Subject: New flying toy for next season

Hello,

We import toys and supply them to supermarket chains, who reopen the price with us every year. For next season we need a remote-controlled toy quadcopter shaped like a flying wing. Plan for 200,000 a year. It is a cheap product, and every part and every minute of assembly will come up in the price talks.

Our artwork shows a dark arrowhead with square stub tips, a raised spine and two low tail fins. Seen from above, the four rotors form a diamond inside the outline. The spine needs a flat field of at least 45 x 20 mm for our print. The toy must fit a box insert of 280 x 210 x 45 mm.

We want 50 g ready to fly and 6 minutes of flight per charge, from a 3.7 V battery at about 11 W average draw. Children will own a second battery, so they must be able to swap it with bare fingers, and only one way round. They may tug at it with 10 N. It charges away from the aircraft on our existing USB lead. That lead ends in a socket with two 1 mm pins at 2.0 mm pitch, for a 4.6 x 3 mm plug with two cut corners. Our 2.4 GHz handset also exists already; we promise 50 m of range.

It will be flown indoors and on dry days outside, by beginners. Expect knocks against walls and furniture, and hard landings on bare floors. A fingertip pressing down with 10 N on any rotor's mount must not break it. It has to pass EN 71-1 and EN 62115.

Our service desk posts out propellers and motors. A parent should be able to fit either at home with a small screwdriver and no soldering.

Please tell us plainly where a target can't be reached.

Regards,
Purchasing, toys

# The design

**Getting it off the floor**

Weight decides everything here, so I start with the rotors. The box allows 280 mm of span. An arrowhead of 250 x 189 mm leaves slack, and four ducts fit inside it with room for a battery between them.

Ideal hover power goes as one over the propeller's diameter, so a 30 mm propeller would need a third more than a 40 mm one. A 50 mm propeller in a 53 mm duct would bring the nose duct's rear edge to y = 65.5 mm, 2 mm into the battery hatch. I take 40 mm. The ducts are 43 mm at the seam and open upward by 3 degrees a side, which leaves 2 mm round the blade tips. The tail duct is 50 mm and leaves 5.5 mm.

My mass budget ends at 57.6 g, not 50: wing 20.4, frame, cover, button and screws 7.4, motors 13.6, propellers 1.3, board 2.9, battery 12. I size the drive for the real figure. Each rotor then lifts 14.4 g. I reckon 0.9 mN m for 20 g at 32,000 rpm, and torque scales with thrust, so a hover takes 0.9 x 14.4 / 20 = 0.65 mN m. A 7 x 20 mm coreless brushed motor is rated at 0.75. At full throttle I expect 24 g a rotor, or 4 x 24 / 57.6 = 1.7 times the weight.

Brushless motors would last longer, but each needs six power transistors, 24 in all. Four brushed motors need four. For a cheap toy that settles it. The propeller sits straight on the shaft, and the motor's own bushes are the only bearings. Opposite rotors turn the same way, and the two pairs turn against each other, so the torques cancel in a hover.

**A wing that is mostly hole**

The skin must take knocks and weigh little. The wing has about 400 cm² of it. In 0.9 mm ABS that would be nearly 40 g. Bead foam (EPP) gives way and recovers.

A solid wing in the light 40 g/L grade would weigh only about 11 g. But the wall between nose duct and hatch is 3 mm, and large beads don't fill that. I choose a 150 g/L grade with 1.5 mm beads. Solid, it would weigh 43 g, so the wing becomes two closed shells with 3 mm skins. Only the first 30 mm of the nose stays solid, to take the crashes and balance the tail. This choice costs me the mass target, and a lighter fine-bead grade is the first thing to try.

The blades reach 34.4 mm above the floor. The wing's top alone would leave the nose duct's edge at about 32.8 mm by the leading edges, and the tail duct's at about 33.4 mm behind: 1.6 and 1.0 mm too low to shield them. So both ducts have a level foam rim at 35 mm, as high as the wing ducts' edges. It is 3 mm thick, and the two add about 0.1 g.

Steam moulding suits 200,000 a year. It asks for 3 degrees of draft on the ducts, and for windows and notches that are open from below. Four foam skids are moulded on the lower shell. A die-cut PET film of 24 x 51 mm carries the print, in a recess on the spine.

**One frame for four motors**

Four separate motor pods glued into foam would each stand as straight as the glue left them, and the board would still need a carrier of its own. One ABS moulding sets all four axes and carries the board as well. At this volume the tool pays.

The nose and wing cups each have an arm to the central tray and two 2.4 mm struts, whose ends key into the duct walls. The tail cup hangs on one arm alone, so that arm takes the whole push. With the slim section of the other three, 10 N at 28.5 mm on a modulus of 3.4 mm³ gives over 80 MPa, and ABS yields near 40. I make it 4.6 mm wide, and 3.6 mm deep at the cup growing to 5.5 mm at the duct wall. Its weakest section, at the top of the ramp, sees 10 x 23.5 / 12 = 20 MPa. The tray's rails close in a vee on this arm, so they take its moment in bending.

The motor leads lie in a groove under each arm and end in keyed plugs under the board. The board is 26 x 46 mm. It has a finger in each arm's window for a lamp, and takes four screws from above. Its 30 mm aerial is a quarter wave at 2.4 GHz and lies in a fork on the frame.

**The battery a child pulls out**

A bare pouch behind a door would be the cheapest, but then a child handles a soft cell by its wires. I put a 380 mAh cell in a welded nylon case that plugs up into the belly. Two latch arms stand beside the case, and their barbs reach 0.8 mm over the cover's edge. Bending an arm that far strains it by 1.5 x 1.8 x 0.8 / 16.75² = 0.8 %, and squeezing it shut over its 1.6 mm gap by 1.5 %, which nylon bears daily. I estimate a pinch of 2 N.

The latches sit off centre, so the case enters one way only. The well guides it for about 4 mm before plug and socket meet. The plug matches the customer's charging lead and is rated at 9 A; the motors together peak near 7.5 A.

The PP belly cover forms the well, keeps the power button from dropping out below, and comes off with three screws.

**Closing the wing for good**

The shells are glued, so the board and the motors are tested first:
- The board goes on the open frame.
- The motors press into their cups from below, and their plugs go in.
- The turning directions are checked.
- The upper shell drops over the frame, and the lower one is glued on, guided by two pegs.
- Cover, film, propellers and battery follow.

For service, a propeller pulls off by hand. A motor unhooks downward through its duct. Its 4.25 x 3.2 mm plug passes under the arm, through a gap 5 mm wide and 4.5 mm high, and is reached through the hatch. The board can't be replaced.

**Against the brief**

- **Box insert:** met, at 250 x 189 x 38 mm over skids and spine, in 280 x 210 x 45 mm.
- **Artwork and print field:** met; the film is 51 x 24 mm, for 45 x 20 mm asked.
- **Mass of 50 g:** missed, at an estimated 57.6 g. The wing must shed 7.6 of its 20.4 g, so its foam may weigh 150 x 12.8 / 20.4 = 94.1 g/L at most, and less once the glue and any rotor guards are weighed in. It will dent sooner, and has to be proved in a 3 mm wall.
- **Flight time:** to be tested. Using 80 % of 0.38 Ah at 3 A gives 6.1 minutes, with nothing in hand; if it falls short, the wing must get lighter or the cell larger.
- **3.7 V and 11 W:** the voltage is met. The power is to be tested; 3 A x 3.7 V is 11 W.
- **Range of 50 m:** to be tested with the handset.
- **Charging lead:** the plug has the lead's 4.6 x 3 mm and 2.0 mm pitch; the size of its cut corners, polarity and charging current are to be tested.
- **Battery swap and 10 N tug:** the one-way fit is met; the pinch and the tug are to be tested.
- **10 N on a rotor mount:** missed at the nose by my sum. Its arm and both struts all reach aft; at 40 MPa the struts carry 6 N, which leaves the arm (10 x 26.3 - 6 x 13.2) / 3.4 = 54 MPa. It needs a deeper arm and front rail, or a strut reaching forward. The other mounts are to be tested. I expect the tail arm and its tray to yield near 17 N, but a push on the propeller also goes through the shaft to the 0.25 mm hooks that hold the motor.
- **Knocks, landings and flying outside:** to be tested.
- **EN 71-1 and EN 62115:** to be tested. The ducts shield the blades from the sides, with rims 0.6 mm above them all round, but they are open above and below; the board cuts the motors when a rotor is blocked. The openings have to be tried with a soft dummy finger on blades at full throttle; if it is cut, they need guards, which cost thrust and mass and must come off for a new propeller or motor.
- **Propeller and motor changed at home:** to be tested. It takes three screws at most and no soldering, but the motor's plug must be threaded through that 5 mm gap.
- **200,000 a year:** to be tested on the tools; every plastic and foam piece is moulded or die-cut. Tool capacity isn't planned yet.
- **Price:** not costed; parts and assembly minutes must be priced before release.

I know of four weak spots. The mass centre lies about 3 mm aft of the rotors' middle, so the tail motor hovers at an estimated 0.72 of its 0.75 mN m; mass must move forward unless a heat run clears it. On a nearly flat cell the thrust margin falls to an estimated 1.3; a lighter wing would raise it. The tail arm is weakest sideways, where I expect it to yield near 9 N; if knocks bend it, it must be wider. And 3 mm is thin for bead foam, so filling must be proved on the first tool.

The model that follows still has the unguarded ducts, the 150 g/L foam and the slim nose arm. All three hold up its release, as do the open tests; 57.6 g would need the buyer's consent, which isn't in.

design.py (build123d, millimetres) builds the pieces and their assembly, and ends with product, the parts list, where each made piece names the folder of its shop programs. Its other words: bodies: what moves as one, the first standing still; joins: how the copies of a body hold; joints: a tree, each at 0 in the pose drawn; after: joints that move first; holds_by: the pair that keeps a setting, or hand, or load; lifted: off the floor for this move; stops: copies that meet at the end of a range; followers: pushed along until they touch; cables: drawn only; order: each copy with the way it comes from, and how far; show: about six seconds of the product at work; comes_out: pulls right out; limbs: a latch, tab or flap that bends as part of its piece; yearly: how many are made in a year; spec: the ratings, loads, sizes and flows of such a product; drives: what moves each axis; balances: it walks, flies, swims or balances; tolerances: datums, sizes and fits that matter, by piece. Part 1 of 2:

FILE: design.py
"""Flying-wing toy quadcopter: two foam shells round a moulded cross frame, with four ducted rotors, one board and a plug-in battery."""

import functools
from collections import namedtuple
from math import copysign, cos, radians, sin, tan

from build123d import *


# x runs to the left wing, y aft from the nose, z up from the floor.
BELLY_Z, SEAM_Z, TOP_Z = 15, 23, 35
WALL = 0.9  # the frame's thinnest
DRAFT, FOAM_DRAFT, SHUT_OFF = 0.6, 3, 4

# Rotors. heading: the way of the arm; struts, knee: degrees from the arm; hand: 1 turns anticlockwise seen from above; parked: the blades' angle.
# Arms. root: the underside's height at the cup; depths: at the cup and at the duct's wall; channel: the width of the leads' groove under it.
Rotor = namedtuple("Rotor", "name x y duct heading arm struts knee hand parked")
Arm = namedtuple("Arm", "root width depths channel")
NOSE_Y, WING_X, WING_Y, TAIL_Y = 39, 43.5, 84, 145
DUCT_D, TAIL_DUCT_D = 43, 50  # at the level of the seam
STRUT_Z, STRUT_D = 20, 2.4
ARM = Arm(STRUT_Z, 3.6, (3, 3), 1.6)
TAIL_ARM = Arm(14, 4.6, (3.6, 5.5), 2)  # the tail motor hangs on one low, deep arm, which bears a fingertip's push
ROTORS = [
    Rotor("nose", 0, NOSE_Y, DUCT_D, 90, ARM, (-55, 55), None, 1, 21),
    Rotor("left", WING_X, WING_Y, DUCT_D, 180, ARM, (-63,), -155, -1, 12),
    Rotor("tail", 0, TAIL_Y, TAIL_DUCT_D, 270, TAIL_ARM, (), None, 1, -4),
    Rotor("right", -WING_X, WING_Y, DUCT_D, 0, ARM, (63,), 155, -1, 63),
]

# Wing: two shells of bead foam, closed all round. The grain of the beads is the foam's own skin
FOAM_DENSITY = 150  # g/L: a dense EPP, whose 1.5 mm beads fill a thin wall, in place of the usual 40 g/L
SKIN = 3  # in that grade a solid wing would weigh 43 g and not fly, so it is hollow behind a solid nose
SOLID_NOSE = 30  # the nose takes the crashes, and balances the tail
FLOOR_Z, ROOF_Z = BELLY_Z + SKIN, TOP_Z - SKIN
SWEEP, EDGE, TIP_CHORD = 40, 164.5, 24
SEAM_GAP = 0.4
GLUE_GAP = 0.1


def along_edge(along, inward):
    """A place on the left wing, measured from the nose along the leading edge and in from it."""
    a = radians(SWEEP)
    return along * cos(a) - inward * sin(a), along * sin(a) + inward * cos(a)


# Half outlines as (corner, radius), from the nose round the left tip to the tail.
PLAN = [((0, 0), 4), (along_edge(EDGE, 0), 2), (along_edge(EDGE, TIP_CHORD), 2), ((84, 107.5), 6), ((45.5, 170), 3), ((30, 147), 2)]
CROWN = [((0, 21), 3), (along_edge(EDGE - 1, 10.5), 1), (along_edge(EDGE - 1, 13), 1), ((79, 87), 10), ((42, 156), 1.5), ((37, 139), 2)]
KEEL = [((0, 9), 4), (along_edge(EDGE - 1.5, 8), 2), (along_edge(EDGE - 1.5, 16), 2), ((81, 98), 8), ((43.5, 160), 2), ((31, 141), 2)]
ROOM = [((0, 4), 2), (along_edge(EDGE - 3, 3), 1.5), (along_edge(EDGE - 3, 21), 1.5), ((83.3, 102.8), 9), ((45.5, 164), 1.5), ((30, 141), 2)]
ROOM_ROOF = [((0, 21), 2), (along_edge(EDGE - 4, 10.5), 1), (along_edge(EDGE - 4, 13), 1), ((79, 87), 10), ((44, 152), 1), ((37, 137), 2)]
ROOM_FLOOR = [((0, 10), 2), (along_edge(EDGE - 4.5, 8), 1.5), (along_edge(EDGE - 4.5, 16), 1.5), ((81, 98), 9), ((44.5, 157), 1.5), ((31, 139), 2)]
TAIL = [((37.5, 138), 3), ((37.5, 162), 3), ((0, 192), 6)]
TAIL_ROOM = [((34.5, 128), 2), ((34.5, 160.5), 2), ((0, 188), 3)]
TAIL_DRAFT, TAIL_ROUND = 3, 1.2
DECK = Plane(Pos(0, 136, TOP_Z) * Rot(-2.7, 0, 0))  # the top of the tail falls aft
TAIL_RISE = ((147, BELLY_Z), (165, 19.3))  # the underside climbs behind the tail rotor
TIP_RISE, TIP_RISE_WAY = ((28, BELLY_Z), (46, 19.2)), 33  # and from each wing rotor to the tip and the trailing edge, where a narrow band is left under the seam
FIN = [((24.5, 134.5), 2), ((33, 134.5), 4), ((39, 141), 5), ((39, 157.5), 2), ((27, 167.5), 2), ((20, 161), 1.8), ((28, 148), 18)]
FIN_ROOM = [((27, 137.5), 1), ((35.6, 137.5), 4), ((36, 155), 1), ((27, 163), 1)]
FIN_Z, FIN_TILT, FIN_ROUND = 36.6, 1.8, 0.7
SPINE_FOOT = [((18.5, -43), 1), ((19, 47), 1)]
SPINE_TOP = [((12.8, -43), 1), ((13.2, 47), 1)]
SPINE = Pos(0, 88, 37.4) * Rot(1.5, 0, 0)  # the middle of its top, which climbs aft
SPINE_DEPTH, SPINE_FLARES = 3.8, (1.2, 7)  # it falls to the rims of the nose and tail ducts
RIM_H = 6  # these rims stay level above the blades where the wing's top falls away; their feet end inside the foam
PANEL_W, PANEL_L, PANEL_R, PANEL_T, PANEL_SINK = 24, 51, 4, 0.05, 0.2  # the panel is of the usual label film
VENT_AT, VENT_Z, VENT_W, VENT_H = 128, 20.8, 2.8, 1.3
VENT_DEPTH = 2.2
SKID_T, SKID_ROOT, SKID_TIP = 5.4, 12, 6  # four foam skids take the landings
SKIDS = [((23, 60.5), 46, 0), ((29, 145.5), 90, 2.5)]  # place, heading and rake; the rear pair reaches behind the tail motor's feet
PEGS = [(side * 46, 119) for side in (-1, 1)]  # they set the shells to each other, and tie the skins together
PEG_D, PEG_DRAFT, PEG_LEAD = 4, 2, 1  # each enters a countersunk hole in the floor 3 before the seam closes
WINDOW_W, WINDOW_Z = 5, 30.2  # an arm passes the duct's wall here; the lamp stands over it, and the motor's plug goes in under it

# Coreless motor 720 and its propeller
MOTOR_D, MOTOR_L, SHAFT_D, SHAFT_OUT, SHAFT_CHAMFER = 7, 20, 1, 5.5, 0.15
PROP_D, HUB_D, HUB_H = 40, 5, 8.8
HUB_GRIP, HUB_LEAD = 0.025, 0.6  # a push fit that a hand undoes; the mould's core pin is ground to suit a 1 mm gauge
HUB_GRIP_LIMITS = (0.01, 0.07)  # least and most: the bore is gauged, for nothing else holds the propeller
BLADE_Z, BLADE_CAMBER, BLADE_EDGE_T = 5.4, 0.03, 0.3
# Radius, pitch in degrees, half chord, thickness; the blade is as thin as PP fills
BLADE = [(1.8, 28, 1.3, 1.1), (5, 28, 2.3, 1), (9, 25, 3.6, 0.9), (13, 20, 4.1, 0.9), (17, 16, 3.4, 0.9), (19.3, 14, 1.7, 0.9), (20.2, 13.5, 1, 0.9)]
AEROFOIL = [(-1, 0), (-0.65, 0.7), (-0.2, 0.97), (0.3, 1), (0.7, 0.8), (1, 0)]  # from the trailing edge to the leading edge: share of the thickness
PINHOLE_D, PINHOLE_DEPTH, HUB_FLAT = 0.7, 1.5, 1.6

# Frame
CUP_D, CUP_TOP, CUP_LIP, CUP_WELL = 9.4, 27.5, 0.6, 6.4  # the hub stands level with the lip
CUP_Z, CUP_MOUTH = 13.5, 3  # under the cup the can stands bare in the propeller's wash
CUP_PLAY, CUP_GRIP = 0.1, 0.06  # on the diameter: in the bore, and over its ribs, whose core is ground to suit a 7 mm gauge
MOTOR_Z = CUP_TOP - CUP_LIP - WALL - MOTOR_L
HUB_DEPTH = SHAFT_OUT - WALL - CUP_LIP
RIB_ANGLE, RIB_W, RIB_R, RIB_RISE, LUG_RISE, LUG_OUT = 120, 1.9, 6, 2.2, 4.2, 0.55
GRIP_RIBS, GRIP_PAD = ((40, 0.7), (RIB_ANGLE, 1.4)), 2.5  # angle and width: two crush ribs beside the leads' slit press the can on a rib inside each leg
FOOT_Z, FOOT_W, FOOT_R = 3, 1.3, 4.9  # the ribs run on as legs, which guard the leads and stay clear of the floor
HOOK, HOOK_PLAY = 0.25, 0.1  # each leg snaps in under the motor; the mould strips so small a hook
KNEE = ((4, 16.5), (9, STRUT_Z))
KEY_W, KEY_L, KEY_TOP, KEY_LEAD, KEY_FLARE = 3, 2.4, 21.6, 0.5, 12  # the end of a strut, in a flared notch of the duct's wall
RAMP_START, RAMP_END = 6.5, 1.5  # from the axis, and short of the duct's wall
ARM_ROOF = 1.2  # over the channel
# The tray is a ring under the board. Its rails close in a vee on the tail arm, whose moment they take in bending
TRAY_Z, TRAY_FRONT, CROSS_Y, TRAY_BACK = 22.5, 65.3, 99, 116.5
RAIL_X, RAIL_T, CROSS_T, VEE_T = 10.5, 1.2, 1, 2.4
TRAY_FALL = ((78, 26.3), (90, 28))  # the rails are lower in front
BOSS_D, PILOT_D, PILOT_L, SCREW_D, SCREW_L, SCREW_HOLE = 3.3, 1.1, 5.5, 1.4, 5, 1.7
BOARD_SCREWS = [(side * RAIL_X, y) for y in (68.7, CROSS_Y) for side in (-1, 1)]
COVER_SCREWS = [(-14.8, 71), (14.8, 71), (6.4, 106.7)]  # the cover fits one way only
# The tray stands on four posts, so that the lower shell's floor is held between them and the cover's lap. The tail motor's plug passes between the rear two
POSTS = [((16, COVER_SCREWS[1][1]), 4.6, 0), ((WINDOW_W / 2, 115.1), 3.8, 2)]  # the left ones: inner end, length, and the height of a gusset to the tray
POST_T = 1.6
FORK, FORK_Z, FORK_W = COVER_SCREWS[0], 29.6, 1  # one boss rises to a fork for the aerial
GATE_PIP, GATE_PIP_D, GATE_Z = (3.1, 113.3), 1.4, FORK_Z + FORK_W  # on the vee, behind the board

# Flight board: it is screwed on the tray before the wing closes. Its sockets face down, to the hatch in the belly
BOARD_W, BOARD_L, BOARD_T, BOARD_R, BOARD_Y, BOARD_Z = 26, 46, 0.8, 2, 89, TRAY_FALL[1][1]
BOARD_TOP = BOARD_Z + BOARD_T
FINGER_W, FINGER_R, FINGER_BACK = 3.6, 1, 0.5  # a finger of the board carries each lamp into its arm's window, and ends just behind the duct's wall
BAROMETER, BARO_PAD_W, BARO_PAD_T = (-7, 83.3), 5, 3
AERIAL, AERIAL_HOLE, AERIAL_L = (-11, 74.5), 0.7, 30
# Motor sockets and plugs: Molex PicoBlade 53047-0210 and 51021-0200. Place and turn, in the order of ROTORS
MOTOR_SOCKETS = [(6.6, 70.2, 90), (7.6, 94, -90), (-10.4, 108.6, -90), (-7.6, 89.5, 90)]
PICO_W, PICO_T, PICO_H, PICO_MATED, PICO_WALL = 4.25, 3.2, 4.2, 5.7, 0.5
PICO_PITCH, PICO_ROW, PICO_PIN, PICO_HOLE, PICO_KEY = 1.25, 0.45, 0.35, 0.5, 0.6

# Battery pack: a pouch cell in a welded case of nylon, which fills a thin wall and bears the daily bending of the latches. Its plug stands in the middle of the lid, between the latches
CELL_W, CELL_L, CELL_T, CELL_Y = 20, 35, 7, 84
CELL_PLAY, CELL_SWELL = 0.5, 0.6  # on each side, for the pouch's tolerance, and over it
PACK_Z, PACK_WALL, PACK_R, PACK_PLAY, PACK_LEAD = 9.6, 0.7, 2, 0.25, 0.5
PACK_W, PACK_L = [size + 2 * (CELL_PLAY + PACK_WALL + 0.1) for size in (CELL_W, CELL_L)]
LID_Z = PACK_Z + PACK_WALL + CELL_T + CELL_SWELL
PACK_TOP, TAB_WIDTHS = LID_Z + PACK_WALL, (8, 12)  # a tab on each end wall sets the lid one way round, and stops the battery in its well
RIDGE_W, RIDGE_H, RIDGE_YS = 8, 2.2, (80.8, 100.4)  # it holds the plug, and covers the cell's leads
LATCH_YS, LATCH_T, LATCH_H, LATCH_GAP, LATCH_ROOT, LATCH_SWING = (80.5, 101), 1.8, 6.6, 1.6, 2, 4.6
CATCH_Z, BARB_L, BARB_OUT, BARB_H = BELLY_Z + 0.3, 2.5, 1.05, 2.2
PAD_L, PAD_Z, PAD_LIP, LIP_Z = 6, 8.1, 1, 9  # a finger pad with a lip to pull on lies close under each arm, so that a firm pinch hardly twists it
BARB_Y = CELL_Y - (PAD_L - BARB_L) / 2  # over the pad's front end, where the arm swings furthest
LATCH_X = PACK_W / 2 + LATCH_GAP + LATCH_T
# Battery plug and socket: two 1 mm pins at 2.0 mm, polarised by two cut corners as BT2.0 is. The USB charging lead has the same socket
PLUG_PITCH, PLUG_W, PLUG_T, PLUG_L, PLUG_KEY, PLUG_PLAY, PLUG_LEAD = 2, 4.6, 3, 7.6, 0.9, 0.1, 0.4
PLUG_FLANGE = (6.2, 4.4, 1)
PLUG_Z = LID_Z + RIDGE_H - PLUG_FLANGE[2]
SOCKET_W, SOCKET_T, SOCKET_H, SOCKET_LEAD, PIN_D, PIN_HOLE = 6.4, 4.8, 6, 0.6, 1, 1.2

# Belly cover and power button
HATCH = [((17.3, 63.5), 3), ((17.3, 104), 3), ((9, 113), 3)]
COVER_T, COVER_LAP = 0.8, 1
COVER_Z = BELLY_Z - COVER_T
WELL_Z, WELL_WALL, STOP_L = 10, 0.9, 3.2  # the well guides the battery for 4 before the plug meets its socket
GROOVE_W, GROOVE_DEPTH = 3.6, 0.5  # in the well's rear wall, for the mark of the battery case's gate
CATCH_RIB = (17, 24.4, 2.4)  # reach, length and height of the rib that runs from the well round each catch
BUTTON = (0, 108.4)
BUTTON_D, BUTTON_COLLAR, BUTTON_STEM, BUTTON_Z, BUTTON_PLAY, GUIDE_H = 3.5, 4.5, 2, 9.8, 0.25, 2.2
BUTTON_FREE = 0.4  # of idle stroke, so that no sum of tolerances holds the switch on
COLLAR_H = 3.4  # its top, where the gate is, stands clear of the guide
# Switch: APEM MJTP1243, whose flat, kinked legs snap into the holes
SWITCH_L, SWITCH_W, SWITCH_BODY, SWITCH_H, SWITCH_PITCH, SWITCH_TRAVEL = 6, 3.5, 3.5, 4.3, 6.5, 0.25
PLUNGER, SWITCH_LEG, SWITCH_HOLE = (3, 1.4), (0.3, 0.8), 1.3

ON_BASE = (Align.CENTER, Align.CENTER, Align.MIN)
FROM_START = (Align.MIN, Align.CENTER, Align.MIN)


def outline(corners, z=0, mirrored=True):
    """A plan with rounded corners at height z; the right half mirrors the left."""
    if mirrored:
        corners = corners + [((-x, y), r) for (x, y), r in reversed(corners) if x]
    with BuildSketch(Plane.XY.offset(z)) as plan:
        Polygon(*[p for p, _ in corners], align=None)
        for p, r in corners:
            fillet(plan.vertices().sort_by_distance((*p, 0))[0], r)
    return plan.sketch


def shoulder(foot, top, z0, z1, lean, steps=6):
    """Sections that curve from one outline to another: a quarter ellipse, with a share of straight bevel (lean)."""
    last, sections = radians(85), []
    for k in range(steps + 1):
        rise = sin(last * k / steps) / sin(last)
        run = lean * rise + (1 - lean) * (1 - cos(last * k / steps)) / (1 - cos(last))
        corners = [((p[0] + (q[0] - p[0]) * run, p[1] + (q[1] - p[1]) * run), r + (s - r) * run) for (p, r), (q, s) in zip(foot, top)]
        sections.append(outline(corners, z0 + (z1 - z0) * rise))
    return sections


def drafted(plan, height, angle=DRAFT):
    """A level plan raised by height, or lowered if that is negative, with sides that lean in by angle."""
    way = (0, 0, 1 if height > 0 else -1)
    with BuildPart() as prism:
        extrude(plan, abs(height), dir=way)
        draft(prism.faces().filter_by(lambda f: abs(f.normal_at().Z) < 0.5), Plane(origin=plan.faces()[0].center(), z_dir=way), angle)
    return prism.part


def slope(degrees):
    return tan(radians(degrees))


def station(rotor, turn=0):
    """The foot of a rotor's axis, with x along its arm, or turned from it."""
    return Pos(rotor.x, rotor.y) * Rot(0, 0, rotor.heading + turn)


def strut_angles(rotor):
    return [*rotor.struts, rotor.knee] if rotor.knee else rotor.struts


def reach(rotor):
    """How far a rotor's axis is from the tray."""
    return abs(rotor.x) - RAIL_X - RAIL_T / 2 if rotor.x else max(TRAY_FRONT - rotor.y, rotor.y - TRAY_BACK)


def duct_cones(z0, z1, wider=0):
    """The ducts from z0 to z1, or cones that are wider on the radius."""
    with BuildPart() as cones:
        for rotor in ROTORS:
            with Locations((rotor.x, rotor.y, z0)):
                Cone(*[rotor.duct / 2 + wider + (z - SEAM_Z) * slope(FOAM_DRAFT) for z in (z0, z1)], z1 - z0, align=ON_BASE)
    return cones.part


def rising(rise, lift, place, wide):
    """All that lies under a slope that climbs along y, and then runs level."""
    (y0, z0), (y1, z1) = rise
    low = z0 + lift - 5 * (z1 - z0) / (y1 - y0)
    with BuildPart() as wedge:
        with BuildSketch(Plane(place * Plane.YZ.location)):
            Polygon((y0 - 5, low), (y1 + 60, z0 - 5), (y1 + 60, z1 + lift), (y1, z1 + lift), align=None)
        extrude(amount=wide, both=True)
    return wedge.part


def undersides(lift=0):
    """All that lies under the rising undersides of the tail and the tips, or under a floor on them."""
    tips = [rising(TIP_RISE, lift, Pos(side * WING_X, WING_Y) * Rot(0, 0, side * (TIP_RISE_WAY - 90)), 100) for side in (-1, 1)]
    return [rising(TAIL_RISE, lift, Location(), 70), *tips]


def solid_nose():
    with BuildPart() as nose:
        with BuildSketch(Plane.YZ):
            Polygon((0, BELLY_Z), (SOLID_NOSE + 0.5, BELLY_Z), (SOLID_NOSE, SEAM_Z), (SOLID_NOSE + 0.7, TOP_Z), (0, TOP_Z), align=None)
        extrude(amount=60, both=True)
    return nose.part


def tail_deck():
    with BuildPart() as deck:
        add(drafted(outline(TAIL, SEAM_Z), TOP_Z - SEAM_Z + 1, TAIL_DRAFT))
        split(bisect_by=DECK, keep=Keep.BOTTOM)
        fillet(deck.faces().sort_by(Axis.Z)[-1].edges(), TAIL_ROUND)
    return deck.part


def rims():
    """Level rims round the nose and tail ducts, drafted outside; the ducts are cut through them later."""
    with BuildPart() as pair:
        for rotor in ROTORS[::2]:
            top = rotor.duct / 2 + (TOP_Z - SEAM_Z) * slope(FOAM_DRAFT) + SKIN
            with Locations((rotor.x, rotor.y, TOP_Z - RIM_H)):
                Cone(top + RIM_H * slope(FOAM_DRAFT), top, RIM_H, align=ON_BASE)
    return pair.part


def fins():
    with BuildPart() as pair:
        add(drafted(outline(FIN, SEAM_Z, mirrored=False), FIN_Z - SEAM_Z + 2, TAIL_DRAFT))
        split(bisect_by=Plane(Pos(0, FIN[0][0][1], FIN_Z) * Rot(FIN_TILT, 0, 0)), keep=Keep.BOTTOM)
        fillet(pair.faces().sort_by(Axis.Z)[-1].edges(), FIN_ROUND)
        mirror(about=Plane.YZ)
    return pair.part


def spine():
    with BuildPart() as ridge:
        loft([SPINE * s for s in shoulder(SPINE_FOOT, SPINE_TOP, -SPINE_DEPTH, 0, 0.45, 4)])
        for rotor, flare in zip(ROTORS[::2], SPINE_FLARES):
            rim = rotor.duct / 2 + (TOP_Z - SEAM_Z) * slope(FOAM_DRAFT)
            with Locations((rotor.x, rotor.y, TOP_Z + 0.2)):
                Cone(rim - 0.1, rim + 1.3 * flare, 4, align=ON_BASE, mode=Mode.SUBTRACT)
        with BuildSketch(Plane(SPINE).offset(-PANEL_SINK)):
            RectangleRounded(PANEL_W + 0.4, PANEL_L + 0.4, PANEL_R + 0.2)
        extrude(amount=1, mode=Mode.SUBTRACT)
    return ridge.part


@functools.cache
def upper_room():
    """The hollow under the upper shell."""
    with BuildPart() as room:
        loft(shoulder(ROOM, ROOM_ROOF, SEAM_Z, ROOF_Z, 0.15))
        add(split(drafted(outline(TAIL_ROOM, SEAM_Z), ROOF_Z - SEAM_Z, TAIL_DRAFT), DECK.offset(-SKIN), Keep.BOTTOM, mode=Mode.PRIVATE))
        with BuildSketch(Plane(SPINE).offset(-PANEL_SINK - SKIN)):  # head room over the board
            RectangleRounded(PANEL_W + 2, PANEL_L + 2, PANEL_R)
        extrude(amount=-4, taper=-50)
        under_fin = drafted(outline(FIN_ROOM, SEAM_Z, mirrored=False), FIN_Z - SKIN - SEAM_Z, TAIL_DRAFT)
        add([under_fin, under_fin.mirror(Plane.YZ)])
        add(duct_cones(BELLY_Z, TOP_Z + 2, SKIN), mode=Mode.SUBTRACT)
        add(solid_nose(), mode=Mode.SUBTRACT)
    return room.part


def wall_slots(past=0.5):
    """Notches in the ducts' walls, open from below: a round-topped window for each arm, a flared one for each strut."""
    with BuildPart() as slots:
        for rotor in ROTORS:
            lean = (WINDOW_Z - BELLY_Z) * slope(1)
            with BuildSketch(Plane(station(rotor) * Plane.YZ.location).offset(rotor.duct / 2 - 1)) as window:
                Polygon((-WINDOW_W / 2 - lean, BELLY_Z), (WINDOW_W / 2 + lean, BELLY_Z), (WINDOW_W / 2, WINDOW_Z), (-WINDOW_W / 2, WINDOW_Z), align=None)
                fillet(window.vertices().group_by(Axis.Y)[-1], 2)
            extrude(amount=SKIN + 1 + past)
            for turn in strut_angles(rotor):
                with BuildSketch(Plane(station(rotor, turn) * Plane.YZ.location).offset(rotor.duct / 2 - 1)):
                    with Locations((0, BELLY_Z)):
                        Trapezoid(KEY_W + 2 * (KEY_TOP - BELLY_Z) * slope(KEY_FLARE), KEY_TOP - BELLY_Z, 90 - KEY_FLARE, align=(Align.CENTER, Align.MIN))
                extrude(amount=SKIN + 1 + past)
    return slots.part


def pegs(wider=0):
    """They hang from the upper shell's roof, and end flush with the belly."""
    r, high = PEG_D / 2 + wider, ROOF_Z + 0.5 - BELLY_Z
    with BuildPart() as pair:
        with Locations(*[(*place, BELLY_Z) for place in PEGS]):
            Cone(r, r + high * slope(PEG_DRAFT), high, align=ON_BASE)
    return pair.part


@functools.cache
def make_upper_wing():
    with BuildPart() as wing:
        loft(shoulder(PLAN, CROWN, SEAM_Z, TOP_Z, 0.15))
        add([tail_deck(), fins(), spine(), rims()])
        add(upper_room(), mode=Mode.SUBTRACT)
        add(duct_cones(FLOOR_Z, SEAM_Z, SKIN) - undersides(SKIN)[0] - solid_nose())  # the ducts' walls reach down to the lower shell's floor
        add(pegs())
        add(duct_cones(BELLY_Z, TOP_Z + 6), mode=Mode.SUBTRACT)
        add(wall_slots(), mode=Mode.SUBTRACT)
    return wing.part


def vent(out=3):
    """The slot in the left leading edge."""
    with BuildPart() as slot:
        with BuildSketch(Plane((*along_edge(VENT_AT, 0), VENT_Z), x_dir=(1, 0, 0), z_dir=(0, -1, 0)).offset(-VENT_DEPTH)):
            SlotOverall(VENT_W, VENT_H)
        extrude(amount=VENT_DEPTH + out)
    return slot.part


@functools.cache
def lower_room():
    """The hollow in the lower shell, with seats for the ducts' walls."""
    with BuildPart() as room:
        loft(shoulder(ROOM, ROOM_FLOOR, SEAM_Z, FLOOR_Z, 0.25, 4))
        add([drafted(outline(TAIL_ROOM, SEAM_Z), FLOOR_Z - SEAM_Z, TAIL_DRAFT), duct_cones(FLOOR_Z, SEAM_Z, SKIN + GLUE_GAP)])
        for under in (*undersides(SKIN), Pos(0, -GLUE_GAP) * solid_nose()):
            add(under, mode=Mode.SUBTRACT)
    return room.part


def hatch():
    """The opening in the belly"""
    with BuildPart() as opening:
        extrude(outline(HATCH, BELLY_Z), SEAM_Z - BELLY_Z, dir=(0, 0, 1), taper=-1)
    return opening.part


def peg_holes():
    r = (PEG_D + GLUE_GAP) / 2
    with BuildPart() as holes:
        add(pegs(GLUE_GAP / 2))
        with Locations(*[(*place, FLOOR_Z - PEG_LEAD) for place in PEGS]):
            Cone(r, r + 2 * PEG_LEAD, 2 * PEG_LEAD, align=ON_BASE)
    return holes.part


def skids():
    """The front pair stands between the nose and wing ducts, the rear pair at the tail duct's wall."""
    with BuildPart() as four:
        for place, heading, rake in SKIDS:
            for z, long, thick, aft in ((0, SKID_TIP, SKID_T - 2 * BELLY_Z * slope(FOAM_DRAFT), rake), (BELLY_Z + 2, SKID_ROOT, SKID_T, 0)):
                with BuildSketch(Plane(Pos(*place, z) * Rot(0, 0, heading))):
                    with Locations((aft, 0)):
                        SlotOverall(long, thick)
            loft(ruled=True)
        mirror(about=Plane.YZ)
    return four.part


@functools.cache
def make_lower_wing():
    band = SEAM_Z - SEAM_GAP
    with BuildPart() as wing:
        loft(shoulder(PLAN, KEEL, band, BELLY_Z, 0.2))
        add(drafted(outline(TAIL, band), BELLY_Z - band, TAIL_DRAFT))
        with BuildSketch(Plane.XY.offset(band)):  # the glue land stands back, and leaves the seam as a fine groove
            add([outline(PLAN), outline(TAIL)])
            offset(amount=-SEAM_GAP)
        extrude(amount=SEAM_GAP)
        for hollow in (*undersides(), lower_room(), duct_cones(BELLY_Z - 1, SEAM_Z + 1), hatch(), peg_holes(), vent()):
            add(hollow, mode=Mode.SUBTRACT)
        add(skids())
    return wing.part


def make_panel():
    with BuildPart() as panel:
        with BuildSketch():
            RectangleRounded(PANEL_W, PANEL_L, PANEL_R)
        extrude(amount=PANEL_T)
    return panel.part


def blade_point(radius, pitch, y, thick=0):
    """A point across a blade: on its cambered mean line, or half that thickness above it."""
    return radius, y, BLADE_Z + y * slope(pitch) - BLADE_CAMBER * y * y + thick / 2 / cos(radians(pitch))


def blade_section(radius, pitch, half, thick):
    """An aerofoil, a little wider than the blade, which the plan trims to a narrow land."""
    upper, lower = ([blade_point(radius, pitch, (half + 0.15) * across, side * (BLADE_EDGE_T + (thick - BLADE_EDGE_T) * share)) for across, share in AEROFOIL] for side in (1, -1))
    with BuildLine() as rim:
        Spline(*upper)
        Spline(*lower)
        Line(upper[0], lower[0])
        Line(upper[-1], lower[-1])
    return Face(rim.wire())


@functools.cache
def make_propeller_ccw():
    plan = [(radius, half) for radius, _, half, _ in BLADE[:-1]]
    with BuildPart() as blade:
        loft([blade_section(*row) for row in BLADE])
        with BuildSketch():
            with BuildLine():
                edge = Spline(*[(r, -w) for r, w in plan], (PROP_D / 2, 0), *reversed(plan))
                Line(edge @ 0, edge @ 1)
            make_face()
        extrude(amount=HUB_H, mode=Mode.INTERSECT)
    with BuildPart() as propeller:
        with BuildSketch(Plane.XZ) as hub:
            r, bore, pin, dimple = HUB_D / 2, (SHAFT_D - HUB_GRIP) / 2, PINHOLE_D / 2, HUB_H - PINHOLE_DEPTH
            Polygon((bore + 0.3, 0), (r - 0.06, 0), (r, BLADE_Z - 1.4), (r, HUB_H), (pin + 0.05, HUB_H), (pin, dimple), (0, dimple),
                    (0, HUB_DEPTH), (bore, HUB_DEPTH), (bore, HUB_LEAD), align=None)  # the shaft's end stops on the floor of the blind bore
            fillet(hub.vertices().sort_by_distance((r, HUB_H))[0], r - HUB_FLAT / 2)
        revolve(axis=Axis.Z)
        with PolarLocations(0, 2):
            add(blade.part)
    return propeller.part


def make_propeller_cw():
    with BuildPart() as propeller:
        mirror(make_propeller_ccw(), about=Plane.XZ)
    return propeller.part


def arm_ramp(rotor):
    """Where an arm's underside starts and ends its climb from the cup to the tray."""
    return (RAMP_START, rotor.arm.root), (rotor.duct / 2 - RAMP_END, TRAY_Z)


def arm_side(rotor, length, tops, bottom=0):
    """An arm seen from the side: from a height over its underside up to two others, at the cup and at the tray."""
    under = [(MOTOR_D / 2 - 0.5, rotor.arm.root), *arm_ramp(rotor), (length, TRAY_Z)]
    over = [(x, z + tops[k // 2]) for k, (x, z) in enumerate(under)]
    with BuildSketch(Plane.XZ) as side:
        Polygon(*[(x, z + bottom) for x, z in under], *reversed(over), align=None)
    return side.sketch


def arm_across(width):
    """An arm or its channel seen from the end: so wide at the tray, and drafted."""
    with BuildSketch(Plane.YZ) as across:
        Trapezoid(width + 2 * TRAY_Z * slope(DRAFT), BOARD_Z + 1, 90 - DRAFT, align=(Align.CENTER, Align.MIN))
    return across.sketch


def knee_path(length):
    with BuildLine(Plane.XZ) as path:
        FilletPolyline(*KNEE, (length, STRUT_Z), radius=4)
    return path.wire()


def grip_rib(width):
    """A rib in the motor's seat: two straight pads that grip the can, each with a drafted relief under it, and at its foot a hook with a lead-in."""
    seat, ledge, catch, low_pad = (MOTOR_D - CUP_GRIP) / 2, MOTOR_Z + MOTOR_L, MOTOR_Z - HOOK_PLAY, CUP_Z + GRIP_PAD
    relief = seat + (CUP_Z - catch) * slope(DRAFT)
    with BuildPart() as rib:
        with BuildSketch(Plane.XZ):
            Polygon((seat, ledge), (seat, ledge - GRIP_PAD), (relief, low_pad + 0.3), (seat, low_pad), (seat, CUP_Z), (relief, catch),
                    (relief - HOOK, catch - 0.05), (relief - HOOK, catch - 0.5), (seat + 0.4, FOOT_Z + 0.5), (seat + 0.4, ledge), align=None)
        extrude(amount=width, both=True)
        with BuildSketch(Plane.YZ):
            Polygon(*[(side * (width / 2 - (ledge - z) * slope(DRAFT)), z) for side in (1, -1) for z in (FOOT_Z, ledge)[::side]], align=None)
        extrude(amount=CUP_D, mode=Mode.INTERSECT)
    return rib.part


def drive_hollows(rotor):
    """Along a rotor's own x: the motor's seat, open from below, and the way of its leads up the cup's slit and under the arm."""
    arm, bore, ledge, length = rotor.arm, (MOTOR_D + CUP_PLAY) / 2, MOTOR_Z + MOTOR_L, reach(rotor) + 2 * VEE_T
    with BuildPart() as channel:
        extrude(arm_side(rotor, length, [depth - ARM_ROOF for depth in arm.depths], -0.5), arm.width, both=True)
        Box(CUP_D / 2 + 0.5, arm.width, arm.root, align=FROM_START)
        extrude(arm_across(arm.channel), length, mode=Mode.INTERSECT)
    ribs = [Rot(0, 0, side * angle) * grip_rib(width) for angle, width in GRIP_RIBS for side in (-1, 1)]
    with BuildPart() as hollows:
        with BuildSketch(Plane.XZ):
            Polygon((0, 0), (bore + ledge * slope(DRAFT), 0), (bore, ledge), (0, ledge), align=None)
        revolve(axis=Axis.Z)
        add(ribs, mode=Mode.SUBTRACT)
        add(channel.part)
    return hollows.part


def drive_mount(rotor):
    """Along a rotor's own x: the motor cup with its ribs, lugs and legs, the struts with their keys, and the arm."""
    r, wall_r, root, length = CUP_D / 2, rotor.duct / 2, rotor.arm.root, reach(rotor) + WALL
    with BuildPart() as arm:
        extrude(arm_side(rotor, length, rotor.arm.depths), rotor.arm.width, both=True)
        extrude(arm_across(rotor.arm.width), length, mode=Mode.INTERSECT)
    with BuildPart() as mount:
        with BuildSketch(Plane.XZ) as cup:
            Polygon((0, CUP_Z), (r - (root - CUP_Z) * slope(DRAFT), CUP_Z), (r, root), (r - (CUP_TOP - root) * slope(DRAFT), CUP_TOP), (0, CUP_TOP), align=None)
            fillet(cup.vertices().sort_by_distance((r, CUP_TOP))[0], 0.7)
        revolve(axis=Axis.Z)
        for turn in (-RIB_ANGLE, RIB_ANGLE):
            for z, out, wide in ((FOOT_Z, FOOT_R, FOOT_W), (root, RIB_R, RIB_W), (root + RIB_RISE, r + LUG_OUT + 0.05, RIB_W - 0.1), (root + LUG_RISE, r + LUG_OUT, RIB_W - 0.2)):
                with BuildSketch(Plane.XY.offset(z).rotated((0, 0, turn))):
                    Rectangle(out, wide, align=(Align.MIN, Align.CENTER))
            loft(ruled=True)
        add(arm.part)
        for turn in strut_angles(rotor):
            path = knee_path(wall_r + 1) if turn == rotor.knee else Edge.make_line((r - 1, 0, STRUT_Z), (wall_r + 1, 0, STRUT_Z))
            path = Rot(0, 0, turn) * path
            way = path % 0
            with BuildSketch(Plane(path @ 0, x_dir=way.cross(Vector(0, 0, 1)).cross(way), z_dir=way)):
                Circle(STRUT_D / 2)
            sweep(path=path)
            with BuildSketch(Plane.YZ.rotated((0, 0, turn)).offset(wall_r + 0.1)) as key:
                with Locations((0, FLOOR_Z)):
                    Rectangle(KEY_W, KEY_TOP - FLOOR_Z, align=(Align.CENTER, Align.MIN))
                chamfer(key.vertices().group_by(Axis.Y)[-1], KEY_LEAD)
            extrude(amount=KEY_L)
        with Locations((0, 0, CUP_TOP)):
            CounterBoreHole(CUP_MOUTH / 2, CUP_WELL / 2, CUP_LIP, CUP_LIP + WALL)
    return mount.part


def tray():
    outer, inner, end, high = RAIL_X + RAIL_T / 2, RAIL_X - RAIL_T / 2, TAIL_ARM.width / 2, BOARD_Z - TRAY_Z
    (y0, z0), (y1, z1) = TRAY_FALL
    bay = [((inner, TRAY_FRONT + RAIL_T), 1), ((inner, CROSS_Y - CROSS_T / 2), 1)]
    vee = [((outer - VEE_T, CROSS_Y + CROSS_T / 2), 1), ((TAIL_ARM.channel / 2 + 0.3, TRAY_BACK - VEE_T), 0.8)]
    with BuildPart() as ring:
        add(drafted(outline([((outer, TRAY_FRONT), 2), ((outer, CROSS_Y + 1), 3), ((end, TRAY_BACK), 0.3)], TRAY_Z), high))
        for opening in (bay, vee):
            add(drafted(outline(opening, TRAY_Z), high, -DRAFT), mode=Mode.SUBTRACT)
        with BuildSketch(Plane.YZ):
            Polygon((TRAY_FRONT - 1, z0), (y0, z0), (y1, z1), (TRAY_FRONT - 1, z1), align=None)
        extrude(amount=outer, both=True, mode=Mode.SUBTRACT)
    return ring.part


def posts():
    """They reach from the tray down to the floor beside the hatch."""
    with BuildPart() as four:
        for (x, y), length, gusset in POSTS:
            with BuildSketch(Plane((x, y, TRAY_Z))) as plan:
                Rectangle(length, POST_T, align=(Align.MIN, Align.CENTER))
            extrude(plan.sketch, FLOOR_Z - TRAY_Z, taper=DRAFT)
            if gusset:
                with BuildSketch(Plane.XZ.offset(-y)) as side:
                    Polygon((x, TRAY_Z), (x + length, TRAY_Z), (x, TRAY_Z + gusset), align=None)
                extrude(side.sketch, POST_T / 2, both=True)
        mirror(about=Plane.YZ)
    return four.part


def boss_top(place):
    """The top of a cover's boss: level with the tray, or with the prongs of the aerial's fork."""
    return FORK_Z + FORK_W if place == FORK else TRAY_FALL[place[1] > CROSS_Y][1]


def aerial_way():
    return (Vector(FORK) - Vector(AERIAL)).normalized()


def boss_cores():
    with BuildPart() as cores:
        for place in COVER_SCREWS:
            with Locations((*place, BELLY_Z + PILOT_L + WALL)):
                Cone(0.6, 0.7, boss_top(place) - BELLY_Z - PILOT_L - WALL, align=ON_BASE)
    return cores.part


def pilot():
    """The hole for a tapping screw, with its lead-in at z = 0."""
    r = PILOT_D / 2
    with BuildPart() as hole:
        Cone(r + 0.02, r - 0.03, PILOT_L, align=ON_BASE)
        Cone(SCREW_D / 2 + 0.05, r - 0.05, 0.3, align=ON_BASE)
    return hole.part


@functools.cache
def make_frame():
    r = BOSS_D / 2
    with BuildPart() as frame:
        add([tray(), posts()])
        for x, y in COVER_SCREWS[:2]:  # a web ties each front boss of the cover to its rail
            with BuildSketch(Plane.XY.offset(TRAY_Z)):
                with Locations(((x + copysign(RAIL_X, x)) / 2, y)):
                    Rectangle(abs(x) - RAIL_X, RAIL_T)
            extrude(amount=TRAY_FALL[0][1] - TRAY_Z, taper=DRAFT)
        for rotor in ROTORS:
            add(station(rotor) * drive_mount(rotor))
            add(station(rotor) * drive_hollows(rotor), mode=Mode.SUBTRACT)
        for place in COVER_SCREWS:  # bosses for the cover hang under the tray, and are cored out from above
            with Locations((*place, BELLY_Z)):
                Cone(r - 0.05, r + 0.05, TRAY_Z - BELLY_Z, align=ON_BASE)
            with Locations((*place, TRAY_Z)):
                Cone(r + 0.05, r - 0.05, boss_top(place) - TRAY_Z, align=ON_BASE)
        with BuildSketch(Plane((*FORK, FORK_Z), x_dir=Vector(0, 0, 1).cross(aerial_way()), z_dir=aerial_way())):
            Polygon((-FORK_W / 2, 0), (FORK_W / 2, 0), (0.7 * FORK_W, FORK_W), (-0.7 * FORK_W, FORK_W), align=None)
        extrude(amount=BOSS_D, both=True, mode=Mode.SUBTRACT)
        with Locations(*[(*p, TRAY_Z) for p in BOARD_SCREWS]):
            Cone(r + 0.06, r, BOARD_Z - TRAY_Z, align=ON_BASE)
        with Locations((*GATE_PIP, BOARD_Z)):
            Cone(GATE_PIP_D / 2, GATE_PIP_D / 2 - 0.03, GATE_Z - BOARD_Z, align=ON_BASE)
        add(boss_cores(), mode=Mode.SUBTRACT)
        with Locations(*[Pos(*p, BELLY_Z) for p in COVER_SCREWS], *[Pos(*p, BOARD_Z) * Rot(180, 0, 0) for p in BOARD_SCREWS]):
            add(pilot(), mode=Mode.SUBTRACT)
    return frame.part


def pack_plan(z, grow=0):
    """The battery case from above."""
    with BuildSketch(Plane((0, CELL_Y, z))) as plan:
        RectangleRounded(PACK_W + 2 * grow, PACK_L + 2 * grow, max(PACK_R + grow, 0.3))
    return plan.sketch


def plug_plan(z, grow=0):
    """The battery plug from above, with the two cut corners that polarise it."""
    with BuildSketch(Plane.XY.offset(z)) as plan:
        Rectangle(PLUG_W + 2 * grow, PLUG_T + 2 * grow)
        chamfer(plan.vertices().group_by(Axis.Y)[0], PLUG_KEY + grow / 2)
    return plan.sketch


def tabs_plan(z, grow=0):
    with BuildSketch(Plane((0, CELL_Y, z))) as plan:
        for end, width in zip((-1, 1), TAB_WIDTHS):
            with Locations((0, end * PACK_L / 2)):
                Rectangle(width + 2 * grow, 2 * (PACK_WALL + 0.1 + grow))
    return plan.sketch


@functools.cache
def make_battery_case():
    (tip, root), inner, top = LATCH_YS, LATCH_X - LATCH_T, PACK_Z + LATCH_H
    arm = [((PACK_W / 2 - PACK_WALL, root), 0.3), ((LATCH_X, root), 1.5), ((LATCH_X, tip), 0.3), ((inner, tip), 0.3), ((inner, root - LATCH_ROOT), 0.7), ((PACK_W / 2 - PACK_WALL, root - LATCH_ROOT), 0.3)]
    lean = (CATCH_Z - PACK_Z) * slope(DRAFT)
    with BuildPart() as latches:
        add([drafted(outline(arm, CATCH_Z, mirrored=False), z - CATCH_Z) for z in (top, PACK_Z)])
        with BuildSketch(Plane.XZ.offset(-BARB_Y)):
            Polygon((inner + 0.3, CATCH_Z), (LATCH_X + BARB_OUT, CATCH_Z), (LATCH_X + BARB_OUT, CATCH_Z + 0.3), (LATCH_X - 0.1, CATCH_Z + BARB_H), (inner + 0.4, CATCH_Z + BARB_H), align=None)
        extrude(amount=BARB_L / 2, both=True)
        with BuildSketch(Plane.XZ.offset(-CELL_Y)) as pad:
            face = LATCH_X - lean
            Polygon((inner + lean, PACK_Z), (inner + 0.4, PAD_Z), (face + PAD_LIP, PAD_Z), (face + PAD_LIP, LIP_Z), (face, LIP_Z + PAD_LIP / 2), (face, PACK_Z), align=None)
            fillet(pad.vertices().group_by(Axis.Y)[0], 0.4)
        extrude(amount=PAD_L / 2, both=True)
        mirror(about=Plane.YZ)
    with BuildPart() as case:
        add([drafted(pack_plan(CATCH_Z), z - CATCH_Z) for z in (PACK_Z, PACK_TOP)])
        fillet(case.faces().sort_by(Axis.Z)[0].edges(), 1)
        chamfer(case.faces().sort_by(Axis.Z)[-1].edges(), PACK_LEAD)
        add(latches.part)
        with BuildPart(mode=Mode.SUBTRACT) as hollow:
            add(drafted(pack_plan(PACK_TOP, -PACK_WALL - 0.04), PACK_Z + PACK_WALL - PACK_TOP))
            fillet(hollow.faces().sort_by(Axis.Z)[0].edges(), 0.4)
        extrude(pack_plan(LID_Z, 1) - tabs_plan(LID_Z), PACK_WALL, mode=Mode.SUBTRACT)
    return case.part


def ridge_plan(z, grow=0):
    with BuildSketch(Plane((0, sum(RIDGE_YS) / 2, z))) as plan:
        RectangleRounded(RIDGE_W + 2 * grow, RIDGE_YS[1] - RIDGE_YS[0] + 2 * grow, 1.3 + grow)
    return plan.sketch


def ridge_hollow():
    return drafted(ridge_plan(LID_Z, -PACK_WALL), RIDGE_H)


@functools.cache
def make_battery_lid():
    with BuildPart() as lid:
        extrude(pack_plan(LID_Z, -0.03), PACK_WALL)
        chamfer(lid.faces().sort_by(Axis.Z)[-1].edges(), PACK_LEAD)
        extrude(tabs_plan(LID_Z, 0.05), PACK_WALL, mode=Mode.SUBTRACT)
        add(drafted(ridge_plan(PACK_TOP), RIDGE_H))
        fillet(lid.faces().sort_by(Axis.Z)[-1].edges(), 0.6)
        add(ridge_hollow(), mode=Mode.SUBTRACT)
        with Locations((0, CELL_Y)):
            add(extrude(plug_plan(LID_Z + RIDGE_H, PLUG_PLAY / 2), PACK_WALL, mode=Mode.PRIVATE), mode=Mode.SUBTRACT)
    return lid.part


def well_groove(z, grow=0):
    with BuildSketch(Plane((0, CELL_Y + PACK_L / 2 + PACK_PLAY, z))) as plan:
        RectangleRounded(GROOVE_W + 2 * grow, 2 * (GROOVE_DEPTH + grow), 0.3 + grow)
    return plan.sketch


def well_hollow():
    """The room that the battery slides into, with its flared mouth, and the gaps for its latches, which let it in one way only."""
    (tip, root), play = LATCH_YS, PACK_PLAY + (PACK_TOP - WELL_Z) * slope(DRAFT) / 2
    with BuildPart() as hollow:
        add([drafted(plan, PACK_TOP - WELL_Z) for plan in (pack_plan(WELL_Z, play), well_groove(WELL_Z, 0.1))])
        loft([pack_plan(WELL_Z, play + PACK_LEAD), pack_plan(WELL_Z + 2 * PACK_LEAD, play - 0.05)], ruled=True)
        with BuildSketch(Plane((0, (tip + root) / 2, WELL_Z))):
            Rectangle(2 * LATCH_X - 1, root - tip + 4 * PACK_LEAD)
        extrude(amount=PACK_TOP - WELL_Z, taper=SHUT_OFF - 1)
        with BuildSketch(Plane((0, (tip + root) / 2, COVER_Z))):
            RectangleRounded(2 * (LATCH_X + PACK_PLAY), root - tip + 2 * PACK_LEAD, 0.8)
        extrude(amount=COVER_T)
    return hollow.part


@functools.cache
def make_belly_cover():
    rib_x, rib_l, rib_h = CATCH_RIB
    with BuildPart() as cover:
        with BuildSketch(Plane.XY.offset(COVER_Z)):
            add(outline(HATCH))
            offset(amount=COVER_LAP)
        extrude(amount=COVER_T)
        chamfer(cover.faces().sort_by(Axis.Z)[0].edges(), 0.3)
        add([drafted(plan, z - BELLY_Z) for plan in (pack_plan(BELLY_Z, PACK_PLAY + WELL_WALL + 0.05), well_groove(BELLY_Z, WELL_WALL)) for z in (WELL_Z, PACK_TOP)])
        with BuildSketch(Plane.XY.offset(PACK_TOP)):  # the battery stops on a ledge at each end
            add(pack_plan(0, PACK_PLAY + WELL_WALL))
            with Locations((0, CELL_Y)):
                Rectangle(2 * PACK_W, PACK_L + 2 * (PACK_PLAY + WELL_WALL - STOP_L), mode=Mode.SUBTRACT)
        extrude(amount=COVER_T)
        with BuildSketch(Plane((0, sum(LATCH_YS) / 2, BELLY_Z))):
            RectangleRounded(2 * rib_x, rib_l, 1.8)
            RectangleRounded(2 * (rib_x - COVER_T), rib_l - 2 * COVER_T, 1.8 - COVER_T, mode=Mode.SUBTRACT)
        extrude(amount=rib_h)
        with Locations((*BUTTON, BELLY_Z)):
            Cone(BUTTON_COLLAR / 2 + COVER_T + 0.2, BUTTON_COLLAR / 2 + COVER_T + 0.15, GUIDE_H, align=ON_BASE)
            Cone((BUTTON_COLLAR + BUTTON_PLAY) / 2, (BUTTON_COLLAR + BUTTON_PLAY) / 2 + 0.04, GUIDE_H, align=ON_BASE, mode=Mode.SUBTRACT)
            Hole((BUTTON_D + BUTTON_PLAY) / 2, COVER_T)
        add(well_hollow(), mode=Mode.SUBTRACT)
        with Locations(*[(*p, BELLY_Z) for p in COVER_SCREWS]):
            Hole(SCREW_HOLE / 2, COVER_T)
    return cover.part


@functools.cache
def make_power_button():
    cap, collar, stem, tip = BUTTON_D / 2, BUTTON_COLLAR / 2, BUTTON_STEM / 2, BOARD_Z - SWITCH_H - BUTTON_FREE - BUTTON_Z
    seat = BELLY_Z - BUTTON_Z
    with BuildPart() as button:
        with BuildSketch(Plane.XZ) as half:
            Polygon((0, 0), (cap - 0.06, 0), (cap, seat), (collar, seat), (collar, seat + COLLAR_H), (stem + 0.1, seat + COLLAR_H), (stem, tip), (0, tip), align=None)
            fillet(half.vertices().sort_by_distance((cap, 0))[0], 0.5)
        revolve(axis=Axis.Z)
    return button.part


def socket_place(n):
    """A motor's socket under the board: x runs from its plus pin to its minus pin."""
    x, y, turn = MOTOR_SOCKETS[n]
    return Pos(x, y, BOARD_Z) * Rot(0, 0, turn)


PICO_PINS = [(side * PICO_PITCH / 2, PICO_ROW) for side in (-1, 1)]  # plus, minus
MOTOR_PINS = [[tuple((socket_place(n) * Pos(*pin)).position)[:2] for pin in PICO_PINS] for n in range(len(ROTORS))]
SOCKET_PINS = [(side * PLUG_PITCH / 2, CELL_Y) for side in (1, -1)]  # plus, minus
SWITCH_PINS = [(BUTTON[0] + side * SWITCH_PITCH / 2, BUTTON[1]) for side in (-1, 1)]


def finger_tip(rotor):
    """The end of the board's finger in a rotor's window, with x toward the board."""
    return station(rotor) * Pos(rotor.duct / 2 + FINGER_BACK, 0)

def board_plan():
    """The board from above, with its four fingers."""
    with BuildSketch() as plan:
        with Locations((0, BOARD_Y)):
            RectangleRounded(BOARD_W, BOARD_L, BOARD_R)
        with Locations(*[finger_tip(rotor) for rotor in ROTORS]):
            Rectangle(BOARD_W / 2, FINGER_W, align=(Align.MIN, Align.CENTER))
        fillet([v for v in plan.vertices() if min(abs(v.X), abs(v.Y - WING_Y)) < FINGER_W], FINGER_R)
    return plan.sketch


def make_flight_board():
    with BuildPart() as board:
        with BuildSketch():
            add(board_plan())
            for places, d in ((BOARD_SCREWS, SCREW_HOLE), (SOCKET_PINS, PIN_HOLE), (SWITCH_PINS, SWITCH_HOLE), (sum(MOTOR_PINS, []), PICO_HOLE), ([AERIAL], AERIAL_HOLE)):
                with Locations(*places):
                    Circle(d / 2, mode=Mode.SUBTRACT)
        extrude(amount=BOARD_T)
    return board.part


def make_barometer_pad():
    with BuildPart() as pad:
        with BuildSketch():
            RectangleRounded(BARO_PAD_W, BARO_PAD_W, 1)
        extrude(amount=BARO_PAD_T)
    return pad.part


# Bought parts


def make_motor_can():
    """Steel can, end cap with the brushes, and the tube magnet round the shaft's bushes."""
    r, bush = MOTOR_D / 2, SHAFT_D / 2 + 0.02
    with BuildPart() as can:
        with BuildSketch(Plane.XZ) as half:
            Polygon((0, 0), (r, 0), (r, MOTOR_L), (bush, MOTOR_L), (bush, 4), (2.4, 4), (2.4, MOTOR_L - 1), (r - 0.35, MOTOR_L - 1), (r - 0.35, 1.8), (0, 1.8), align=None)
            chamfer(half.vertices().sort_by_distance((r, MOTOR_L))[0], 0.3)
        revolve(axis=Axis.Z)
    return can.part


def make_motor_rotor():
    """Shaft, commutator disc and bell winding."""
    r, end = SHAFT_D / 2, MOTOR_L + SHAFT_OUT
    with BuildPart() as rotor:
        with BuildSketch(Plane.XZ):
            Polygon((0, 1.85), (r, 1.85), (r, 2.8), (3, 2.8), (3, MOTOR_L - 1.6), (2.55, MOTOR_L - 1.6), (2.55, 3.8), (r, 3.8), (r, end - SHAFT_CHAMFER), (r - SHAFT_CHAMFER, end), (0, end), align=None)
        revolve(axis=Axis.Z)
    return rotor.part


def pico_plan(z, grow=0):
    """The nose of a motor's plug, with the rib that polarises it."""
    with BuildSketch(Plane.XY.offset(z)) as plan:
        with Locations((0, PICO_WALL / 2)):
            Rectangle(PICO_W - 2 * PICO_WALL + 2 * grow, PICO_T - 3 * PICO_WALL + 2 * grow)
        with Locations((0, 1.5 * PICO_WALL - PICO_T / 2)):
            Rectangle(PICO_KEY + 2 * grow, 2 * PICO_WALL + 2 * grow)
    return plan.sketch


def make_motor_socket():
    """It hangs under the board, whose underside is z = 0."""
    with BuildPart() as socket:
        with Locations((0, 0, -PICO_H)):
            Box(PICO_W, PICO_T, PICO_H, align=ON_BASE)
        extrude(pico_plan(-PICO_H, 0.03), PICO_H - 1, mode=Mode.SUBTRACT)
        with Locations(*[(*pin, 1 - PICO_H) for pin in PICO_PINS]):
            Cylinder(PICO_PIN / 2, PICO_H + BOARD_T, align=ON_BASE)
    return socket.part


def make_motor_plug():
    """Crimped on the motor's leads, and drawn as it sits in its socket."""
    with BuildPart() as plug:
        with Locations((0, 0, -PICO_MATED)):
            Box(PICO_W, PICO_T, PICO_MATED - PICO_H, align=ON_BASE)
        extrude(pico_plan(-PICO_H), PICO_H - 1.2)
        with Locations(*[(*pin, -1.2) for pin in PICO_PINS]):
            Hole((PICO_PIN - 0.02) / 2, PICO_H - 1.5)
    return plug.part


def make_cell():
    with BuildPart() as cell:
        Box(CELL_W, CELL_L, CELL_T, align=ON_BASE)
        fillet(cell.edges(), 1)
    return cell.part


def make_battery_plug():
    with BuildPart() as plug:
        extrude(plug_plan(0), PLUG_L)
        chamfer(plug.faces().sort_by(Axis.Z)[-1].edges(), PLUG_LEAD)
        Box(*PLUG_FLANGE, align=ON_BASE)
        with Locations(*[(x, 0, PLUG_L) for x, _ in SOCKET_PINS]):
            Hole(PIN_D / 2, 4.5)
    return plug.part


def make_battery_socket():
    """It hangs under the board, whose underside is z = 0."""
    with BuildPart() as socket:
        with Locations((0, 0, -SOCKET_H)):
            Box(SOCKET_W, SOCKET_T, SOCKET_H, align=ON_BASE)
        extrude(plug_plan(-SOCKET_H, PLUG_PLAY), SOCKET_H - 1, mode=Mode.SUBTRACT)
        chamfer(socket.faces().sort_by(Axis.Z)[0].inner_wires()[0].edges(), SOCKET_LEAD)
        with Locations(*[(x, 0, -SOCKET_H + 1.5) for x, _ in SOCKET_PINS]):
            Cylinder(PIN_D / 2, SOCKET_H + BOARD_T - 0.7, align=ON_BASE)
        chamfer(socket.edges().filter_by(GeomType.CIRCLE).group_by(Axis.Z)[0], 0.3)
    return socket.part


def make_switch_body():
    """It hangs under the board, whose underside is z = 0."""
    with BuildPart() as body:
        with Locations((0, 0, -SWITCH_BODY)):
            Box(SWITCH_L, SWITCH_W, SWITCH_BODY, align=ON_BASE)
            Box(PLUNGER[0] + 0.1, PLUNGER[1] + 0.1, 1.5 + SWITCH_TRAVEL, align=ON_BASE, mode=Mode.SUBTRACT)
        with Locations(*[(x - BUTTON[0], 0, -1.5) for x, _ in SWITCH_PINS]):
            Box(*SWITCH_LEG, 2.8 + BOARD_T, align=ON_BASE)
        with Locations((0, 0, -1.5)):
            Box(SWITCH_PITCH, SWITCH_LEG[1], SWITCH_LEG[0], align=ON_BASE)
    return body.part


def make_switch_plunger():
    with BuildPart() as plunger:
        with Locations((0, 0, -SWITCH_H)):
            Box(*PLUNGER, SWITCH_H - SWITCH_BODY + 1.5, align=ON_BASE)
    return plunger.part


def make_screw():
    """Pan-head tapping screw 1.4 x 5, with a cross recess."""
    r = SCREW_D / 2
    with BuildPart() as screw:
        with BuildSketch(Plane.XZ) as half:
            Polygon((0, -SCREW_L), (0.15, -SCREW_L), (r, 1.12 - SCREW_L), (r, 0), (1.35, 0), (1.35, 1.16), (0, 1.16), align=None)
            fillet(half.vertices().sort_by_distance((1.35, 1.16))[0], 0.5)
        revolve(axis=Axis.Z)
        with BuildSketch(Plane.XY.offset(1.16)):
            Rectangle(1.4, 0.35)
            Rectangle(0.35, 1.4)
        extrude(amount=-0.6, mode=Mode.SUBTRACT)
    return screw.part


def motor_place(rotor):
    return station(rotor) * Pos(0, 0, MOTOR_Z)


def propeller_place(rotor):
    return Pos(rotor.x, rotor.y, CUP_TOP) * Rot(0, 0, rotor.parked)


if __name__ == "__main__":
    can, winding, screw = make_motor_can(), make_motor_rotor(), make_screw()
    motor_socket, motor_plug = make_motor_socket(), make_motor_plug()
    ccw, cw = make_propeller_ccw(), make_propeller_cw()
    assembly = Compound(children=[
        Location() * make_frame(),  # Frame-1
        Location() * make_upper_wing(),  # Upper wing-1
        Location() * make_lower_wing(),  # Lower wing-1
        SPINE * Pos(0, 0, -PANEL_SINK) * make_panel(),  # Spine panel-1
        *[motor_place(r) * can for r in ROTORS if r.hand > 0],  # CCW motor can
        *[motor_place(r) * winding for r in ROTORS if r.hand > 0],  # CCW motor rotor
        *[motor_place(r) * can for r in ROTORS if r.hand < 0],  # CW motor can
        *[motor_place(r) * winding for r in ROTORS if r.hand < 0],  # CW motor rotor
        *[propeller_place(r) * ccw for r in ROTORS if r.hand > 0],  # Propeller CCW
        *[propeller_place(r) * cw for r in ROTORS if r.hand < 0],  # Propeller CW
        Pos(0, 0, BOARD_Z) * make_flight_board(),  # Flight board-1
        *[socket_place(n) * motor_socket for n in range(len(ROTORS))],  # Motor socket
        *[socket_place(n) * motor_plug for n in range(len(ROTORS))],  # Motor plug
        Pos(0, CELL_Y, BOARD_Z) * make_battery_socket(),  # Battery socket-1
        Pos(*BUTTON, BOARD_Z) * make_switch_body(),  # Power switch-1
        Pos(*BUTTON, BOARD_Z) * make_switch_plunger(),  # Switch plunger-1
        Pos(*BAROMETER, BOARD_TOP) * make_barometer_pad(),  # Barometer pad-1
        *[Pos(*p, BOARD_TOP) * screw for p in BOARD_SCREWS],  # Board screw
        Location() * make_belly_cover(),  # Belly cover-1
        Pos(*BUTTON, BUTTON_Z) * make_power_button(),  # Power button-1
        *[Pos(*p, COVER_Z) * Rot(180, 0, 0) * screw for p in COVER_SCREWS],  # Cover screw
        Location() * make_battery_case(),  # Battery case-1
        Pos(0, CELL_Y, PACK_Z + PACK_WALL) * make_cell(),  # Cell-1
        Pos(0, CELL_Y, PLUG_Z) * make_battery_plug(),  # Battery plug-1
        Location() * make_battery_lid(),  # Battery lid-1
    ])

UP, DOWN = [0, 0, 1], [0, 0, -1]
LEAD_D, LEAD_BEND = 0.65, 2  # 28 AWG
# Where each motor's leads hang lowest on their way from the arm to the plug, and their heading there
LEAD_SAGS = [((3.6, 70.2), (1, 0.2)), ((6.6, 90.6), (0.2, 1)), ((-6.6, 111), (-1, -0.4)), ((-6.2, 86.6), (-0.2, 1))]


def copies(piece, count=4):
    return [f"{piece}-{n + 1}" for n in range(count)]


def handed(name):
    """The copies of a piece that has two hands, in the order of ROTORS."""
    return [f"{name.format('CCW' if r.hand > 0 else 'CW')}-{n // 2 + 1}" for n, r in enumerate(ROTORS)]


def motor_lead(n, pole):
    """Out of the motor's back, up the slit in the cup, under the arm, and up into its plug."""
    rotor, side = ROTORS[n], (0.35, -0.35)[pole]
    up, lift = MOTOR_D / 2 + 0.5, (ARM.depths[0] - ARM_ROOF) / 2
    (x0, z0), (x1, z1) = arm_ramp(rotor)
    along_arm = [((up - 2 * LEAD_BEND, side, MOTOR_Z), DOWN), ((up - LEAD_BEND, side, MOTOR_Z - LEAD_BEND), (1, 0, 0)), ((up, side, MOTOR_Z), UP), ((up, side, z0 - 1.4), UP),
                 *[((x0 + share * (x1 - x0), side, z0 + share * (z1 - z0) + lift), (x1 - x0, 0, z1 - z0)) for share in (0, 0.9)],
                 ((x1 + 1.5, side, TRAY_Z + lift), (1, 0, 0)), ((reach(rotor) - 0.5, side, TRAY_Z - 0.1), (1, 0, -0.4))]
    route = [((station(rotor) * Pos(*p)).position, (Rot(0, 0, rotor.heading) * Pos(*way)).position) for p, way in along_arm]
    (sag, heading), mouth = LEAD_SAGS[n], BOARD_Z - PICO_MATED
    route += [(Vector(*sag, mouth - LEAD_BEND) + Vector(-heading[1], heading[0]) * side, Vector(heading)), (Vector(*MOTOR_PINS[n][pole], mouth), UP)]
    colour = (("red", "blue"), ("white", "black"))[rotor.hand > 0][pole]
    return {"d": LEAD_D, "finish": f"{colour} plastic", "through": [["airframe", list(p), list(way)] for p, way in route]}


def cell_lead(n):
    """From the protection board at the cell's end, forward under the lid's ridge to the plug."""
    x, top = SOCKET_PINS[n][0], PACK_Z + PACK_WALL + CELL_T
    route = [((RIDGE_YS[1] - 2, top), (-1, 0.6)), ((RIDGE_YS[1] - 7, top + 1.5), (-1, 0)), ((CELL_Y + PLUG_FLANGE[1] / 2, PLUG_Z + 0.2), (-1, 0))]
    return {"d": 1.2, "finish": ("red plastic", "black plastic")[n], "through": [["battery", [x, *p], [0, *way]] for p, way in route]}


def aerial():
    """A quarter wave of solid wire. It lies in the frame's fork, and runs under the roof between the nose and right ducts, clear of the board and the cell."""
    way, high = aerial_way(), FORK_Z + 0.4
    at = lambda far, z: list(Vector(*AERIAL, z) + way * far)
    return {"d": 0.45, "finish": "grey plastic", "through": [["airframe", at(0, BOARD_TOP), UP], *[["airframe", at(far, z), list(way)] for far, z in ((1.5, high), (7, high), (AERIAL_L - 2, ROOF_Z - 0.2))]]}


MOTOR = "coreless brushed DC motor 720, {}, 7 x 20 mm, 3.7 V 1.3 A, 56000 rpm"
